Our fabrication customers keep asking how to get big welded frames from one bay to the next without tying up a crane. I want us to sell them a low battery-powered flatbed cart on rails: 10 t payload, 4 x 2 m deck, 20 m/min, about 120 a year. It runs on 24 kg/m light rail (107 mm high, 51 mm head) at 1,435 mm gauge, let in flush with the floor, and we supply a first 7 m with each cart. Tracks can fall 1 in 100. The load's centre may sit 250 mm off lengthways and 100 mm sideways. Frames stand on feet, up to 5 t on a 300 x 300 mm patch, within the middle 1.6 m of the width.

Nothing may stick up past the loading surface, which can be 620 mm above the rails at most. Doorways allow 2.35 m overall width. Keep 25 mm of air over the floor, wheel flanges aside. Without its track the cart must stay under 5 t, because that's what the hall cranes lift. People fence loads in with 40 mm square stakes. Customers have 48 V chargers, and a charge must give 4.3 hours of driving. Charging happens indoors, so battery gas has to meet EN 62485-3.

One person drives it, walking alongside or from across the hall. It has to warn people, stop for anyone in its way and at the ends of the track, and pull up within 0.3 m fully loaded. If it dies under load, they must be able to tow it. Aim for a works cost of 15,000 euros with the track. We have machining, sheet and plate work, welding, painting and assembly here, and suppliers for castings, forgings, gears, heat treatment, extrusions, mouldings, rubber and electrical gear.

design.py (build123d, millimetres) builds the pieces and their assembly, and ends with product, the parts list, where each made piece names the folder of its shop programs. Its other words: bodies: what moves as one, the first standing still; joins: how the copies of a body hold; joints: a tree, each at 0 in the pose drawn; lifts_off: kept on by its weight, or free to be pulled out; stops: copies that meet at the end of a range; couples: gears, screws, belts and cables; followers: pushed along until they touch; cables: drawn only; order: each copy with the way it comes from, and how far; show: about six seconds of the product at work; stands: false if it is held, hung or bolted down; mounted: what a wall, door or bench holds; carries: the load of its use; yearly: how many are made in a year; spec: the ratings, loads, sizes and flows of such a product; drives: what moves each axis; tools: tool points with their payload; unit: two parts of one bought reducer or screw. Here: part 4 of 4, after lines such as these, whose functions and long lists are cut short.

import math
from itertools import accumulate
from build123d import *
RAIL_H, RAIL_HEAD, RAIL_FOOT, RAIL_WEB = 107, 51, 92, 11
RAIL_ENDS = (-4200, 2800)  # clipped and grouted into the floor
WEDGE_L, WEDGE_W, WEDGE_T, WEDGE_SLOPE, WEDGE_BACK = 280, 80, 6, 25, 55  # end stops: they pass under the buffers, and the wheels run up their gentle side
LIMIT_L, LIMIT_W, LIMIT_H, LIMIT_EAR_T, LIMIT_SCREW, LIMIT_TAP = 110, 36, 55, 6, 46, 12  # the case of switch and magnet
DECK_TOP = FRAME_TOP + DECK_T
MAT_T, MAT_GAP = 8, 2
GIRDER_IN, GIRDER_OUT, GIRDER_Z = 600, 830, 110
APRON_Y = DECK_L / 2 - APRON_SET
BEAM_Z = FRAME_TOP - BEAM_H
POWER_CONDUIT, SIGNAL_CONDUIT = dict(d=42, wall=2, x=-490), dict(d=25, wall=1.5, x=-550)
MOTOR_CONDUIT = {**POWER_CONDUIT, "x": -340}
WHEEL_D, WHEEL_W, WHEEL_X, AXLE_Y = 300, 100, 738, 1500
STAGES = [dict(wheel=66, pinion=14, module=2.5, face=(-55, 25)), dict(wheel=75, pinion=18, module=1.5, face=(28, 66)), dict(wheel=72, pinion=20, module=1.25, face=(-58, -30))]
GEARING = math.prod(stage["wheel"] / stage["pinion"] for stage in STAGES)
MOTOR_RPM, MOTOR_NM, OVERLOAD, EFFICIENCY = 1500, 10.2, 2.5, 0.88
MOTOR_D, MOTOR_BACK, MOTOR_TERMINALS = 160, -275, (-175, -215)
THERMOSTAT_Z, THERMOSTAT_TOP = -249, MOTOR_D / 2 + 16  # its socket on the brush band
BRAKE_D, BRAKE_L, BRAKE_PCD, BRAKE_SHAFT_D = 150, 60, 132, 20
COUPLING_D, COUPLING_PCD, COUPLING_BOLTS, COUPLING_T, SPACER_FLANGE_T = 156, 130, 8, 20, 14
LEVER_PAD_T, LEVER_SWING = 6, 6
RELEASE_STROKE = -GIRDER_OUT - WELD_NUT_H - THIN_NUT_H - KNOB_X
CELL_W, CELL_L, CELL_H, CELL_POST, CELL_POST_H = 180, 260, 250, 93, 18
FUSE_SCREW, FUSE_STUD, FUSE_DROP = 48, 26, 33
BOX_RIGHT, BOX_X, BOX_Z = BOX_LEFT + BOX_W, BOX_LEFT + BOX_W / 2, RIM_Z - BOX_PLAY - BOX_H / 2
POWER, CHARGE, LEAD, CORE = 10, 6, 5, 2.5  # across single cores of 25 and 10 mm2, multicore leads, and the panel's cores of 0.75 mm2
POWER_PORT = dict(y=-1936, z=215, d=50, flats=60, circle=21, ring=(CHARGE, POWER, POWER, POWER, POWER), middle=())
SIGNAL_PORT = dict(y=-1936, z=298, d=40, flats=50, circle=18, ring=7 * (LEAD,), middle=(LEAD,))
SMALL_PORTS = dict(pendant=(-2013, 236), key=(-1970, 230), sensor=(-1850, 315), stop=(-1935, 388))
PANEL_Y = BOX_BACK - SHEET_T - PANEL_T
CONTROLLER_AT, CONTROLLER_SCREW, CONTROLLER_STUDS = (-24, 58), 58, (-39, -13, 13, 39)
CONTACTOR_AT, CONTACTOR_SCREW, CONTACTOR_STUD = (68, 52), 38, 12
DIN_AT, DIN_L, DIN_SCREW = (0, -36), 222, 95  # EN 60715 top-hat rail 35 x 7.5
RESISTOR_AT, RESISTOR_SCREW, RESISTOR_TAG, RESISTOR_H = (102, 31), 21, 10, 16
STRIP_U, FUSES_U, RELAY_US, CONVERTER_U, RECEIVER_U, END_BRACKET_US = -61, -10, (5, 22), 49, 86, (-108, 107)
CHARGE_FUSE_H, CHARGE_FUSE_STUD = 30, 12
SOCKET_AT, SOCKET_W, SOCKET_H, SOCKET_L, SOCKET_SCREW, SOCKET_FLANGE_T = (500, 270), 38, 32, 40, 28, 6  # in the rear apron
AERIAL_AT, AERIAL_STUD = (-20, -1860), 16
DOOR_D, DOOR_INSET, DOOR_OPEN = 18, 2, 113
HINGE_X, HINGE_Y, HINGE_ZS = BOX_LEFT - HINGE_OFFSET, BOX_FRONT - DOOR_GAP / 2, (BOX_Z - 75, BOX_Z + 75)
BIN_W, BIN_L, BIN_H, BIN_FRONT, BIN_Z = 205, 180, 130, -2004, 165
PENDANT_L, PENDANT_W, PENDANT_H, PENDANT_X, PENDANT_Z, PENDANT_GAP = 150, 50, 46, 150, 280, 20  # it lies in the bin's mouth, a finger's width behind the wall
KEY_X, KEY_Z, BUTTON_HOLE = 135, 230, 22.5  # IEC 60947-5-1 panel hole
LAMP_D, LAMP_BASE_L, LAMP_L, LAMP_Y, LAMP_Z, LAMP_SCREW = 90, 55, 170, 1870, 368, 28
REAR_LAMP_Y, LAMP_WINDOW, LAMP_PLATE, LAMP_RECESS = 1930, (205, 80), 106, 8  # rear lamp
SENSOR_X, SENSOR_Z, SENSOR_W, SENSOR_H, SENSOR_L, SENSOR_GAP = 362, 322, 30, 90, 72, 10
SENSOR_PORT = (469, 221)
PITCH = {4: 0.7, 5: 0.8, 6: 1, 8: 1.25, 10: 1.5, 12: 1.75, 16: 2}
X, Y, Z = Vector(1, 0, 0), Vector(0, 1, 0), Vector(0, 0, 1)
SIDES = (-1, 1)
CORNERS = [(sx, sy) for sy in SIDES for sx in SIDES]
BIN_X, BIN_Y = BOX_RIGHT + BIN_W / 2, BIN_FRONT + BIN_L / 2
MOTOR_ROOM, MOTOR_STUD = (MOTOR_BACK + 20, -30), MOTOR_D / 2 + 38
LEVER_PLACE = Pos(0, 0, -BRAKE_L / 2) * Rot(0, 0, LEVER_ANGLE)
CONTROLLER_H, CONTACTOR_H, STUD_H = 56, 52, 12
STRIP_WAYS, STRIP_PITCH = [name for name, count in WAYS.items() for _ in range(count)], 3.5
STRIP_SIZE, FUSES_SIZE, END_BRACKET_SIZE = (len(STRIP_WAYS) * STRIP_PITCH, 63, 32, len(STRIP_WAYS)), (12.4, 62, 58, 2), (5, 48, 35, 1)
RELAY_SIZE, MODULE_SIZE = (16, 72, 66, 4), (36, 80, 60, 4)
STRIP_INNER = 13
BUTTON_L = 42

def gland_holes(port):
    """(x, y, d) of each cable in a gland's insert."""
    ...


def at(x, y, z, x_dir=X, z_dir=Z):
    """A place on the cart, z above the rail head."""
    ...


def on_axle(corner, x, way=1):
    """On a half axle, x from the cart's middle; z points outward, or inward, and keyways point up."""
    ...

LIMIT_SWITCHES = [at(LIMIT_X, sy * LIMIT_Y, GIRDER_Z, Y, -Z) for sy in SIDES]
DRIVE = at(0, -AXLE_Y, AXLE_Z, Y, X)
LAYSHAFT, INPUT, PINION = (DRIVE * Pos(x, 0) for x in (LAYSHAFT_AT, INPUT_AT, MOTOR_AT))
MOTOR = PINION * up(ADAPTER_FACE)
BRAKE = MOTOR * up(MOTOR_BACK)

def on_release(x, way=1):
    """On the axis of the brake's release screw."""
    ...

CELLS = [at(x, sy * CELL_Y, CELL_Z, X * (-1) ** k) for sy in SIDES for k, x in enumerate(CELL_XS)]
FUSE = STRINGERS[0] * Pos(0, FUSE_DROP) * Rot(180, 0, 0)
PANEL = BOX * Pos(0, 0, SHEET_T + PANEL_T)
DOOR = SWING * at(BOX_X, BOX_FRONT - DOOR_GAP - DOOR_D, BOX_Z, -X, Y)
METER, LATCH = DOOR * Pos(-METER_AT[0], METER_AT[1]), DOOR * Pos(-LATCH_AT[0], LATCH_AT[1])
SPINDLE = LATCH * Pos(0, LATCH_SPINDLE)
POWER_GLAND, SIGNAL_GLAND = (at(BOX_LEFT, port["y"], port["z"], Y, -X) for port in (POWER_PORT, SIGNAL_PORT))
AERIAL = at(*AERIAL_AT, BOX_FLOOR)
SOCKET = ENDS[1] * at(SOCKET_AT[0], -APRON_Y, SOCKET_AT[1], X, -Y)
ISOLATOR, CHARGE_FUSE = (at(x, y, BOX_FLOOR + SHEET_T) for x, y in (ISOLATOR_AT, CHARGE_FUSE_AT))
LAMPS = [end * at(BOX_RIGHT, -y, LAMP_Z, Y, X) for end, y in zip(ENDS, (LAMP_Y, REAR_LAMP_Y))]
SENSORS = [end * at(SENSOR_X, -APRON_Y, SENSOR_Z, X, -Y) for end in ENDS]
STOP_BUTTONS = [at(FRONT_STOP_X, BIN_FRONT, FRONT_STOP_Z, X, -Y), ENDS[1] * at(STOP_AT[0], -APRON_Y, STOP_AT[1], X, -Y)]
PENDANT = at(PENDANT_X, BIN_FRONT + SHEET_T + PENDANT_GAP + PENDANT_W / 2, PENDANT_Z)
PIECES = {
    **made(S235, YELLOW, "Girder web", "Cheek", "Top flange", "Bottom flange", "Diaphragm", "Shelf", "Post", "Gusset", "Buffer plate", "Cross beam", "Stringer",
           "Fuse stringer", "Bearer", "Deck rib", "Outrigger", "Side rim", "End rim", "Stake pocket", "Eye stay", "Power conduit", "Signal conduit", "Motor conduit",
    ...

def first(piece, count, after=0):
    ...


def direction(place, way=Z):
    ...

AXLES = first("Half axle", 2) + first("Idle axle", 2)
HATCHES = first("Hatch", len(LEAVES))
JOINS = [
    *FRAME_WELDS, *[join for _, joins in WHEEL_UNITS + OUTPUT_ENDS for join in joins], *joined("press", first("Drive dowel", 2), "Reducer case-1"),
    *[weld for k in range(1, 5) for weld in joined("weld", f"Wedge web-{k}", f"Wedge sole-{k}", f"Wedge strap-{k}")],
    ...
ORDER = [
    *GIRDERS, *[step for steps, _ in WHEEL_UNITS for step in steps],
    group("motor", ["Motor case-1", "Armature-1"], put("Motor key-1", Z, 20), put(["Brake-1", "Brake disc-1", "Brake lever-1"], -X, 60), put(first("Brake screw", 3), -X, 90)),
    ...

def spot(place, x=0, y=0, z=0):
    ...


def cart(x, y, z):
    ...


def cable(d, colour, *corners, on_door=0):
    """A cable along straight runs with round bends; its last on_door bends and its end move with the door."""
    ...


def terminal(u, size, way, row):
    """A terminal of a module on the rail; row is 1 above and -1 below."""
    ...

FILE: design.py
def terminals(u, size, lower, upper):
    """A module's terminals by their names, which run from the left."""
    return {name: terminal(u, size, way, row) for row, names in zip(SIDES, (lower, upper)) for way, name in enumerate(names)}


def strip(name, row, bridged=0):
    """A point of the strip's way of that name, or of one that is bridged to it; rows 2 and 1 lie above the rail, -1 and -2 below."""
    outer = terminal(STRIP_U, STRIP_SIZE, STRIP_WAYS.index(name) + bridged, math.copysign(1, row))
    return outer if abs(row) == 2 else Vector(outer.X, PANEL_Y - STRIP_SIZE[2] + 2, spot(PANEL, 0, DIN_AT[1] + row * STRIP_INNER).Z)

# The multicore leads, and the way that takes each of their cores
CORES = {
    "controller": {"speed input": "fast", "logic supply": "48 V", "brake driver": "brake", "brake input": "brake open", "thermostat input": "motor cool",
                   "lamp supply": "24 V", "lamp output": "lamps"},
    "brake": {"coil -": "brake", "coil +": "ready", "contact in": "24 V", "contact out": "brake open"},
    "thermostat": {"in": "motor cool", "out": "0 V"},
    "front stop": {"out": "chain 1", "in": "24 V"},
    "rear stop": {"out": "chain 2", "in": "chain 1"},
    "pendant": {"common": "pendant keys", "forward": "forward", "reverse": "reverse", "fast": "fast", "stop in": "chain 2", "stop out": "chain 3"},
    "pilot": {"in": "chain 3", "out": "chain 4"},
    "key switch": {"common": "chain 4", "pendant 1": "ready", "pendant 2": "pendant keys", "radio 1": "radio stop", "radio 2": "radio keys"},
    "front limit": {"out": "front limit", "in": "forward"},
    "rear limit": {"out": "rear limit", "in": "reverse"},
    "front sensor": {"contact out": "forward clear", "contact in": "front limit", "+": "24 V", "-": "0 V"},
    "rear sensor": {"contact out": "reverse clear", "contact in": "rear limit", "+": "24 V", "-": "0 V"},
    "front beacon": {"-": "0 V", "+": "lamps"},
    "rear beacon": {"+": "lamps", "-": "0 V"},
}


def landing(lead, row):
    """A multicore lead is drawn to the way of its first core"""
    return strip(next(iter(CORES[lead].values())), row)


def through(place, port):
    """(y, z) of each cable in a gland."""
    return [(point.Y, point.Z - RAIL_H) for point in (spot(place, x, y) for x, y, _ in gland_holes(port))]


def out_to(point, y):
    return Vector(point.X, y, point.Z)


def link(a, b, reach, droop=0, colour="white", d=CORE):
    """A lead between two terminals that face the door; it stands reach off the panel, and its loop hangs by droop, or rises."""
    y = PANEL_Y - reach
    low = min(a.Z, b.Z) - droop
    loop = [Vector(a.X, y, low), Vector(b.X, y, low)] if droop else []
    return cable(d, colour, a, out_to(a, y), *loop, out_to(b, y), b)


MOTOR_MINUS, MOTOR_PLUS, MINUS, PLUS = (spot(PANEL, CONTROLLER_AT[0] + u, CONTROLLER_AT[1] + 15, CONTROLLER_H + STUD_H) for u in CONTROLLER_STUDS)
SWITCHED, LIVE = (spot(PANEL, CONTACTOR_AT[0] + side * CONTACTOR_STUD, CONTACTOR_AT[1] + 15, CONTACTOR_H + STUD_H) for side in SIDES)
PIPE_Z, TUBE_Z = (BEAM_Z - size["d"] / 2 for size in (POWER_CONDUIT, SIGNAL_CONDUIT))


def power_cables():
    """Battery links, fuses, isolator, contactor, controller, motor and charging socket."""
    isolator_in, isolator_out = (spot(ISOLATOR, side * 18, 0, 45 + STUD_H) for side in SIDES)
    charge_out, charge_in = (spot(CHARGE_FUSE, side * CHARGE_FUSE_STUD, 0, CHARGE_FUSE_H) for side in SIDES)
    fuse_in, fuse_out = (spot(FUSE, side * FUSE_STUD, 0, 38) for side in SIDES)
    posts = [[spot(CELLS[k], 0, pole * CELL_POST, CELL_H + CELL_POST_H - 6) for pole in (1, -1)] for k in (0, 1, 2, 3, 7, 6, 5, 4)]
    pack_plus, pack_minus, pipe_x = posts[0][0], posts[-1][1], POWER_CONDUIT["x"]
    charge_way, motor_plus_way, motor_minus_way, plus_way, minus_way = through(POWER_GLAND, POWER_PORT)
    cables = [cable(POWER, "black", a + (b - a).normalized() * 7, b - (b - a).normalized() * 7) for (_, a), (b, _) in zip(posts, posts[1:])]
    cables += [
        cable(POWER, "red", pack_plus - X * 7, pack_plus - X * 50, fuse_in + X * 35, fuse_in + X * 4),
        cable(POWER, "red", fuse_out - Z * 4, fuse_out - Z * 110, cart(pipe_x + 6, -120, PIPE_Z), cart(pipe_x + 6, plus_way[0], PIPE_Z), cart(-370, *plus_way),
              cart(-180, *plus_way), isolator_in - X * 4 - Z * 5),
        cable(POWER, "black", pack_minus - X * 7, pack_minus + Vector(-125, 35, 2), cart(-400, 75, 320), cart(pipe_x - 6, 20, PIPE_Z),
              cart(pipe_x - 6, minus_way[0], PIPE_Z), cart(-370, *minus_way), cart(-215, *minus_way), cart(MINUS.X, -1958, minus_way[1] - 8), out_to(MINUS, -1958), MINUS),
        cable(POWER, "black", isolator_out, Vector(LIVE.X, isolator_out.Y, LIVE.Z), LIVE),
        cable(POWER, "black", SWITCHED + Vector(-4, 3, 0), PLUS + Vector(3, 5, 0)),
    ]
    for stud, (y, z), side, end in ((MOTOR_PLUS, motor_plus_way, -1, MOTOR_TERMINALS[1]), (MOTOR_MINUS, motor_minus_way, 1, MOTOR_TERMINALS[0])):
        x, post = MOTOR_CONDUIT["x"] + 6 * side, spot(MOTOR, 0, MOTOR_STUD - 7, end)
        cables.append(cable(POWER, "black", stud, out_to(stud, y), cart(stud.X, y, z), cart(x, y, z), cart(x, -1865, PIPE_Z - 5), cart(x, -1365, PIPE_Z - 5),
                            post - Y * 40, post - Y * 4))
    plus, minus = (spot(SOCKET, side * 9, 0, -SOCKET_L) for side in SIDES)
    under = PIPE_Z - 12
    return cables + [
        cable(CHARGE, "red", isolator_out + Vector(4, 0, -5), Vector(charge_in.X, isolator_out.Y, isolator_out.Z - 5), charge_in + Z * 26, charge_in),
        cable(CHARGE, "red", charge_out, charge_out + Z * 26, cart(-90, -1978, charge_way[1]), cart(-180, -1978, charge_way[1]), cart(-218, *charge_way),
              cart(-315, *charge_way), cart(-380, -1962, 200), cart(pipe_x - 10, -1962, under - 10), cart(pipe_x, -1870, under), cart(pipe_x, 1860, under),
              plus - Y * 45, plus),
        cable(CHARGE, "black", pack_minus + Y * 7, pack_minus + Vector(-10, 55, 0), cart(-400, 100, 451), cart(-420, 110, 320), cart(pipe_x - 6, 220, PIPE_Z + 6),
              cart(pipe_x - 6, 1860, PIPE_Z + 6), minus - Y * 45, minus),
    ]


def panel_wiring():
    """Every core between the strip and what stands on the panel; the charge meter's two cross the hinge with slack."""
    coil_minus, coil_plus = (spot(PANEL, CONTACTOR_AT[0] + side * 4, CONTACTOR_AT[1] - 24, CONTACTOR_H + 6) for side in SIDES)
    signals, reverse_input, forward_input, coil_driver = (spot(PANEL, CONTROLLER_AT[0] + u, CONTROLLER_AT[1] - 32, CONTROLLER_H + 8) for u in (-41, -33, -28, -23))
    live_tag, switched_tag = (spot(PANEL, RESISTOR_AT[0], RESISTOR_AT[1] + side * RESISTOR_TAG, RESISTOR_H) for side in (1, -1))
    fuses = terminals(FUSES_U, FUSES_SIZE, ("24 V out", "48 V out"), ("24 V in", "48 V in"))
    converter = terminals(CONVERTER_U, MODULE_SIZE, ("in +", "in -"), ("out +", "out -"))
    receiver = terminals(RECEIVER_U, MODULE_SIZE, ("+", "-", "stop in", "stop out"), ("common", "forward", "reverse", "fast"))
    forward, reverse = (terminals(u, RELAY_SIZE, ("A1", "14", "11", "A2"), ("21", "24", "22", "12")) for u in RELAY_US)  # EN 50005: 11-12 and 21-22 open, 21-24 closes
    cables = [
        # Supplies
        link(LIVE, fuses["48 V in"], 90, colour="black"), link(fuses["48 V out"], strip("48 V", -2), 57, 22), link(MINUS, strip("0 V", 2, 1), 93, colour="black"),
        link(strip("48 V", -1), converter["in +"], 60, 26), link(strip("0 V", -2), converter["in -"], 75, 26),
        link(converter["out +"], fuses["24 V in"], 60, -26, "black"), link(converter["out -"], strip("0 V", 2, 2), 63, -26, "black"),
        link(fuses["24 V out"], strip("24 V", -2), 54, 22), link(strip("24 V", -2, 1), receiver["+"], 78, 30), link(strip("0 V", -1, 2), receiver["-"], 66, 30),
        # Contactor
        link(strip("radio stop", -2), receiver["stop in"], 81, 34), link(receiver["stop out"], strip("ready", -2), 84, 34),
        link(strip("ready", 2), coil_plus, 87, colour="black"), link(coil_minus, coil_driver, 73, colour="black"),
        link(live_tag, LIVE, 76, colour="black"), link(switched_tag, SWITCHED, 72, colour="black"),
        # Commands
        link(strip("radio keys", 2), receiver["common"], 72, -26, "black"),
        *[link(strip(name, 2), receiver[name], reach, -26, "black") for name, reach in (("forward", 75), ("reverse", 78), ("fast", 81))],
        link(strip("forward clear", -2), reverse["11"], 72, 38), link(reverse["12"], forward["A1"], 70), link(forward["A2"], strip("0 V", -2, 2), 63, 22),
        link(strip("reverse clear", -2), forward["11"], 87, 38), link(forward["12"], reverse["A1"], 73), link(reverse["A2"], strip("0 V", -2, 1), 69, 22),
        link(reverse["22"], forward["21"], 66, -26, "black"), link(forward["24"], forward_input, 84, colour="black"),
        link(strip("24 V", 2), reverse["21"], 69, -26, "black"), link(reverse["24"], reverse_input, 96, colour="black"),
        link(landing("controller", 1), signals, 88, colour="black", d=LEAD),
    ]
    aerial = spot(AERIAL, 0, 0, AERIAL_STUD)
    cables.append(cable(3, "black", aerial, Vector(aerial.X, aerial.Y, spot(PANEL, 0, DIN_AT[1] - MODULE_SIZE[1] / 2).Z)))
    for name, pole in (("0 V", 4), ("48 V", -4)):
        start, z = strip(name, 2), BOX_Z + 44 + pole
        inside = [out_to(start, -1886), cart(start.X, -1890, z), cart(-210 - pole, -1890, z), cart(-205, -1990, z), cart(-208, -2018, z)]
        cables.append(cable(CORE, "white", start, *inside, spot(DOOR, 100, 30 + pole, 30), spot(DOOR, 40, 10 + pole, 30 + pole), spot(DOOR, 25, 50 + pole, 30 + pole),
                            spot(METER, -25, pole, 48), spot(METER, 0, pole, 48), spot(METER, 0, pole, 24), on_door=5))
    return cables


def pendant_lead():
    """From its cord grip over the bin's edge into five loose turns on the bin's floor, and up to the pendant."""
    port, pendant = cart(BOX_RIGHT, *SMALL_PORTS["pendant"]), spot(PENDANT, -PENDANT_L / 2, 0, PENDANT_H / 2)
    lap = [(BIN_X + sx * (BIN_W / 2 - 6), BIN_Y + sy * (BIN_L / 2 - 6)) for sx, sy in ((1, -1), (1, 1), (-1, 1), (-1, -1))]
    turns = [cart(x, y, BIN_Z + 36 - 1.5 * k) for k, (x, y) in enumerate(5 * lap)]
    return [port - X * 60, port + X * 60, cart(155, -2015, 290), cart(135, -2010, 325), cart(55, -1992, 312), cart(50, -1990, 207), *turns[:-1],
            cart(lap[-1][0], -1975, BIN_Z + 7), cart(48, pendant.Y, 215), pendant - X * 27, pendant]


def field_leads():
    """Multicore leads from the strip to beacons, sensors, buttons, pendant, limit switches, charging socket, brake and thermostat."""
    lamp, rear_lamp = (spot(place, 0, 0, LAMP_RECESS) for place in LAMPS)
    stop, rear_stop = (spot(place, 0, 0, -BUTTON_L) for place in STOP_BUTTONS)
    brake, thermostat, pilot = spot(BRAKE, 0, BRAKE_D / 2, -6), spot(MOTOR, 0, THERMOSTAT_TOP, THERMOSTAT_Z), spot(SOCKET, 0, 10, -SOCKET_L)
    key_port, sensor_port, stop_port = (cart(BOX_RIGHT, *SMALL_PORTS[name]) for name in ("key", "sensor", "stop"))
    eye, apron_port = spot(SENSORS[0], -SENSOR_W / 2, -SENSOR_H / 2 - 12, 40), cart(SENSOR_PORT[0], -APRON_Y, SENSOR_PORT[1])
    sensor_loop = [apron_port + Y * 40, apron_port - Y * 28, apron_port + Vector(-50, -34, -22), eye - Z * 42, eye]
    above, below = (strip("0 V", row).Z - RAIL_H for row in (1, -1))
    ways = [
        (landing("front beacon", 1), -1916, [cart(-5, -1916, above), cart(-5, -1916, LAMP_Z), lamp - X * 43, lamp]),
        (landing("front stop", 1), -1922, [cart(-14, -1922, above), stop_port - X * 44, Vector(stop.X, stop_port.Y, stop.Z), stop]),
        (landing("front sensor", -1), -1919, [cart(3, -1919, below), cart(3, -1907, 315), sensor_port - X * 32, sensor_port + X * 250, *sensor_loop]),
        (landing("key switch", -1), -1913, [cart(-6, -1913, below - 9), key_port - X * 36, Vector(KEY_X - 10, key_port.Y, key_port.Z)]),
        (landing("pendant", -1), -1907, [cart(-102, -1907, below + 12), cart(-102, -1990, below + 6), *pendant_lead()]),
    ]
    # Eight leads leave by the signal gland: two to the drive, four through the conduit to the rear, and the limit switches' two, tied along its outside
    tube_x, drive_x, drive_z = SIGNAL_CONDUIT["x"], MOTOR_CONDUIT["x"], PIPE_Z + 7
    front_switch, rear_switch = (spot(place, 0, LIMIT_W / 2, LIMIT_H / 2) for place in LIMIT_SWITCHES)
    runs = [
        (landing("rear sensor", 1), tube_x - 3, TUBE_Z - 3, [cart(tube_x - 3, 1860, TUBE_Z - 3), *[Vector(-p.X, -p.Y, p.Z) for p in sensor_loop]]),
        (landing("rear beacon", 2), tube_x + 3, TUBE_Z + 3, [cart(tube_x + 3, 1860, TUBE_Z + 3), cart(-400, 1875, 310), cart(40, 1865, 290), rear_lamp + X * 78, rear_lamp]),
        (landing("rear stop", 2), tube_x + 3, TUBE_Z - 3, [cart(tube_x + 3, 1845, TUBE_Z - 3), cart(-530, 1850, 295), cart(-400, 1850, 295), rear_stop - Y * 110, rear_stop]),
        (landing("brake", 2), drive_x - 3, drive_z, [cart(drive_x - 3, -1375, drive_z), cart(-385, -1330, 300), brake + Z * 75, brake]),
        (landing("thermostat", 1), drive_x + 3, drive_z, [cart(drive_x + 3, -1365, drive_z), cart(drive_x - 10, -1325, 305), thermostat + Z * 60, thermostat]),
        (landing("pilot", 1), tube_x - 3, TUBE_Z + 3, [cart(tube_x - 3, 1890, TUBE_Z + 3), pilot - Y * 40, pilot]),
        *[(landing(lead, row), tube_x - 15, z, [cart(tube_x - 15, end.Y - 60, z), Vector(tube_x - 15, end.Y, end.Z), end])
          for lead, row, z, end in (("rear limit", 1, TUBE_Z + 3, rear_switch), ("front limit", 2, TUBE_Z - 3, front_switch))],
    ]
    for (y, z), (start, x, level, ending) in zip(through(SIGNAL_GLAND, SIGNAL_PORT), runs):
        ways.append((start, -1895, [cart(start.X, y, z), cart(x, y, z), cart(x, -1850, level), *ending]))
    return [cable(LEAD, "black", start, out_to(start, y), *rest) for start, y, rest in ways]


def hinge(name, place, on="frame", way=Z, **more):
    return {"name": name, "type": "hinge", "on": on, "moves": name, "at": list(place.position), "axis": direction(place, way), **more}


def wheel_body(k):
    return [AXLES[k - 1], *[f"{piece}-{k}" for piece in ("Wheel", "Spacer", "Wheel key")], *first("Bearing inner ring", 2, 2 * k - 2)]


RAMP = math.radians(WEDGE_SLOPE)
CHOCK = WEDGE_L - WEDGE_T + WEDGE_T / math.tan(RAMP / 2) + WHEEL_D / 2 * math.tan(RAMP / 2)  # from the rail's end to the axle at its stop
TRAVEL = [round(RAIL_ENDS[0] + CHOCK + AXLE_Y, 1), round(RAIL_ENDS[1] - CHOCK - AXLE_Y, 1)]
PULL = round(MOTOR_NM * GEARING * EFFICIENCY / (WHEEL_D / 2000), -1)
SPEED = round(MOTOR_RPM / GEARING * math.pi * WHEEL_D / 60)
PAYLOAD_KG = 10000
TRACK = [*first("Rail", 2), *first("Wedge sole", 4), *first("Wedge web", 4), *first("Wedge strap", 4), *first("Magnet arm", 2), *first("Limit magnet", 2),
         *first("Limit screw", 4, 4)]
MOVING = {
    "driven axle": [*wheel_body(1), *wheel_body(2), "Reducer output-1", *first("Drive key", 4), *first("Coupling hub", 4), *first("Coupling sleeve", 4),
                    *first("Coupling spacer", 2), *first("Coupling bolt", 4 * COUPLING_BOLTS)],
    "left idle axle": wheel_body(3),
    "right idle axle": wheel_body(4),
    "layshaft": ["Reducer layshaft-1"],
    "input shaft": ["Reducer input-1"],
    "motor shaft": ["Armature-1", "Brake disc-1", "Motor key-1", "Reducer pinion-1"],
    "release screw": ["Release screw-1", "Release knob-1", *first("Release nut", 3)],
    "brake lever": ["Brake lever-1"],
    "door": ["Door-1", "Charge meter-1", "Latch case-1", *first("Latch screw", 2), *first("Hinge barrel", 2)],
    "latch": ["Latch handle-1"],
}
GEAR_TRAIN = [("driven axle", "Reducer output-1"), ("layshaft", "Reducer layshaft-1"), ("input shaft", "Reducer input-1"), ("motor shaft", "Reducer pinion-1")]
RELEASE_TURN = round(360 * RELEASE_STROKE / PITCH[12])
ALL_COPIES = [copy for step in ORDER for inner in step.get("steps", [step]) for copy in inner["put"] if not copy.startswith("@")]

product = {
    "name": "Rail guided transfer cart, 10 t",
    "yearly": 120,
    "pieces": PIECES,
    "bodies": {"track": TRACK, "frame": [copy for copy in ALL_COPIES if copy not in TRACK + sum(MOVING.values(), [])], **MOVING},
    "joins": JOINS,
    "joints": [
        # The wheel flanges guide the travel, with their play between the rail heads
        {"name": "travel", "type": "slide", "on": "track", "moves": "frame", "at": list(cart(0, 0, 0)), "axis": [0, 1, 0], "range": TRAVEL, "lifts_off": True},
        hinge("driven axle", DRIVE), hinge("left idle axle", on_axle(CORNERS[2], WHEEL_X, -1)), hinge("right idle axle", on_axle(CORNERS[3], WHEEL_X)),
        hinge("layshaft", LAYSHAFT), hinge("input shaft", INPUT), hinge("motor shaft", MOTOR),
        # Screwed home, the release screw holds the brake open, so that a cart without power can be towed with its load
        {"name": "release screw", "type": "screw", "on": "frame", "moves": "release screw", "at": list(spot(on_release(-GIRDER_OUT))), "axis": [1, 0, 0],
         "pitch": PITCH[12], "range": [0, RELEASE_TURN]},
        hinge("brake lever", BRAKE * LEVER_PLACE, way=-Y, range=[0, LEVER_SWING]),
        hinge("door", at(HINGE_X, HINGE_Y, BOX_Z), range=[DOOR_OPEN - 180, DOOR_OPEN]),
        hinge("latch", SPINDLE, "door", range=[-90, 0], holds_by=["Latch handle-1", "Latch case-1"]),
    ],
    "stops": [{"joint": "travel", "at": TRAVEL[0], "between": ["Wheel-1", "Wedge strap-1"]},
              {"joint": "travel", "at": TRAVEL[1], "between": ["Wheel-3", "Wedge strap-3"]},
              {"joint": "release screw", "at": 0, "between": ["Release nut-2", "Cheek-1"]},
              {"joint": "release screw", "at": RELEASE_TURN, "between": ["Release nut-1", "Weld nut-1"]},
              {"joint": "door", "at": DOOR_OPEN, "between": ["Door-1", "Door gasket-1"]},
              {"joint": "door", "at": DOOR_OPEN - 180, "between": ["Latch handle-1", "Plain apron-1"]}],
    # The cart's weight, 9 kN a wheel when empty, presses the treads on the rails: with the rated load on dry rail the driven wheels grip with 20 kN.
    # Empty they grip with 5.5 kN, and the controller's ramp asks 1 kN.
    # The motor turns reducer, couplings and front wheels, which move the cart; the couples run the other way, from the travel back to the motor
    "couples": [
        {"follows": "driven axle", "drive": "travel", "friction": True, "between": ["Wheel-1", "Rail-1"]},
        {"follows": "left idle axle", "drive": "travel", "friction": True, "between": ["Wheel-3", "Rail-1"]},
        {"follows": "right idle axle", "drive": "travel", "friction": True, "between": ["Wheel-4", "Rail-2"]},
        *[{"follows": fast, "drive": slow, "ratio": -stage["wheel"] / stage["pinion"], "between": [pinion, gear], "unit": True}
          for stage, (slow, gear), (fast, pinion) in zip(STAGES, GEAR_TRAIN, GEAR_TRAIN[1:])],
    ],
    "followers": [{"joint": "brake lever", "between": ["Brake lever-1", "Release screw-1"], "toward": -1}],
    "drives": [{"joint": "travel", "by": ["Motor case-1", "Armature-1"], "rated": PULL, "peak": PULL * OVERLOAD, "speed": SPEED, "brake": True}],
    # The rated load lies spread over the mats, which pass it to the deck plates, the hatches and the beams under them
    "tools": [{"on": "Hatch-6", "at": list(cart(0, 0, DECK_TOP + MAT_T)), "payload_kg": PAYLOAD_KG}],
    "carries": [{"on": ["Front deck-1", "Middle deck-1", "Rear deck-1", *HATCHES], "newtons": round(PAYLOAD_KG * 9.81)}],
    # 48 V rail: eight 6 V 180 Ah blocks > 160 A fuse > isolator with 100 A breaker > main contactor > controller > motor (42 A rated), all in 25 mm2.
    #   It floats against the frame. Fuse and breaker guard the cables; only a short ahead of the breaker blows the fuse under the deck.
    #   The controller's limit is set to 105 A, which puts 1590 N m on the reducer; the brake puts 1290 on it.
    #   The controller guards the motor: over 42 A it counts the heat, and falls back to 42 A after 10 s at 105 A or 20 s at 80 A (a loaded start takes 1 s).
    #   It cuts the drive when the motor stalls for 3 s, or while the thermostat on the brush gear or its lead is open.
    #   220 ohm across the contactor precharge the controller, which closes the contactor when it is charged and locks out if it stays closed.
    #   Charging, from a separate unit: rear socket (50 A) > 10 mm2 > 40 A fuse > the isolator's switched side. With the isolator off the socket is dead.
    #   Contactor's live stud > 5 A fuse terminal > way "48 V" > converter, charge meter and the controller's logic. B- > ways "0 V", the minus of both rails.
    # 24 V rail: converter > 5 A fuse terminal > ways "24 V" > contactor's coil (0.3 A), brake (1 A), relays, receiver and sensors; with the beacons, 2 A in all.
    #   The converter holds a short to 4.2 A, which every core bears; that fuse blows only if the converter fails through.
    # Stop chain: "24 V" > front stop > rear stop > pendant's stop > charging socket's pilot > key switch > "ready" > contactor's coil and brake,
    #   which the controller switches to minus. Opening it cuts the motor and drops the brake. The pilot is closed until the charger's plug goes in.
    #   At "pendant" the key closes it directly, at "radio" through the receiver's stop contact.
    #   The controller doesn't close the contactor while the brake's contact shows it held open by the release screw, nor drive until it shows it lifted.
    # The key also feeds either "pendant keys" or "radio keys", never both. They pull in the forward or the reverse relay, each through the other's break contact.
    #   The limit switch and the obstacle sensor of each end lie in series with that end's relay: the loaded cart stops in 0.15 m and can only be driven back.
    # The relays give the controller its direction, and its lamp contact joins "24 V" to the beacons while it drives. The cart is driven by eye and has no encoder.
    # The cores of the multicore leads, the strip's bridges, and lugs, boots and cable ties aren't drawn singly
    "cables": power_cables() + panel_wiring() + field_leads(),
    "order": ORDER,
    "show": [{"move": {"door": DOOR_OPEN}, "seconds": 1}, {"move": {"latch": -90}, "seconds": 0.5}, {"light": True, "seconds": 0.3},
             {"move": {"travel": -1000}, "seconds": 3, "steady": True}, {"move": {"travel": -500}, "seconds": 1.5, "steady": True}],
    "stands": False,
    "mounted": first("Rail", 2),
    "spec": {"grams": 4560000, "volts": 48, "watts": 1600, "run_hours": 4.3},
}
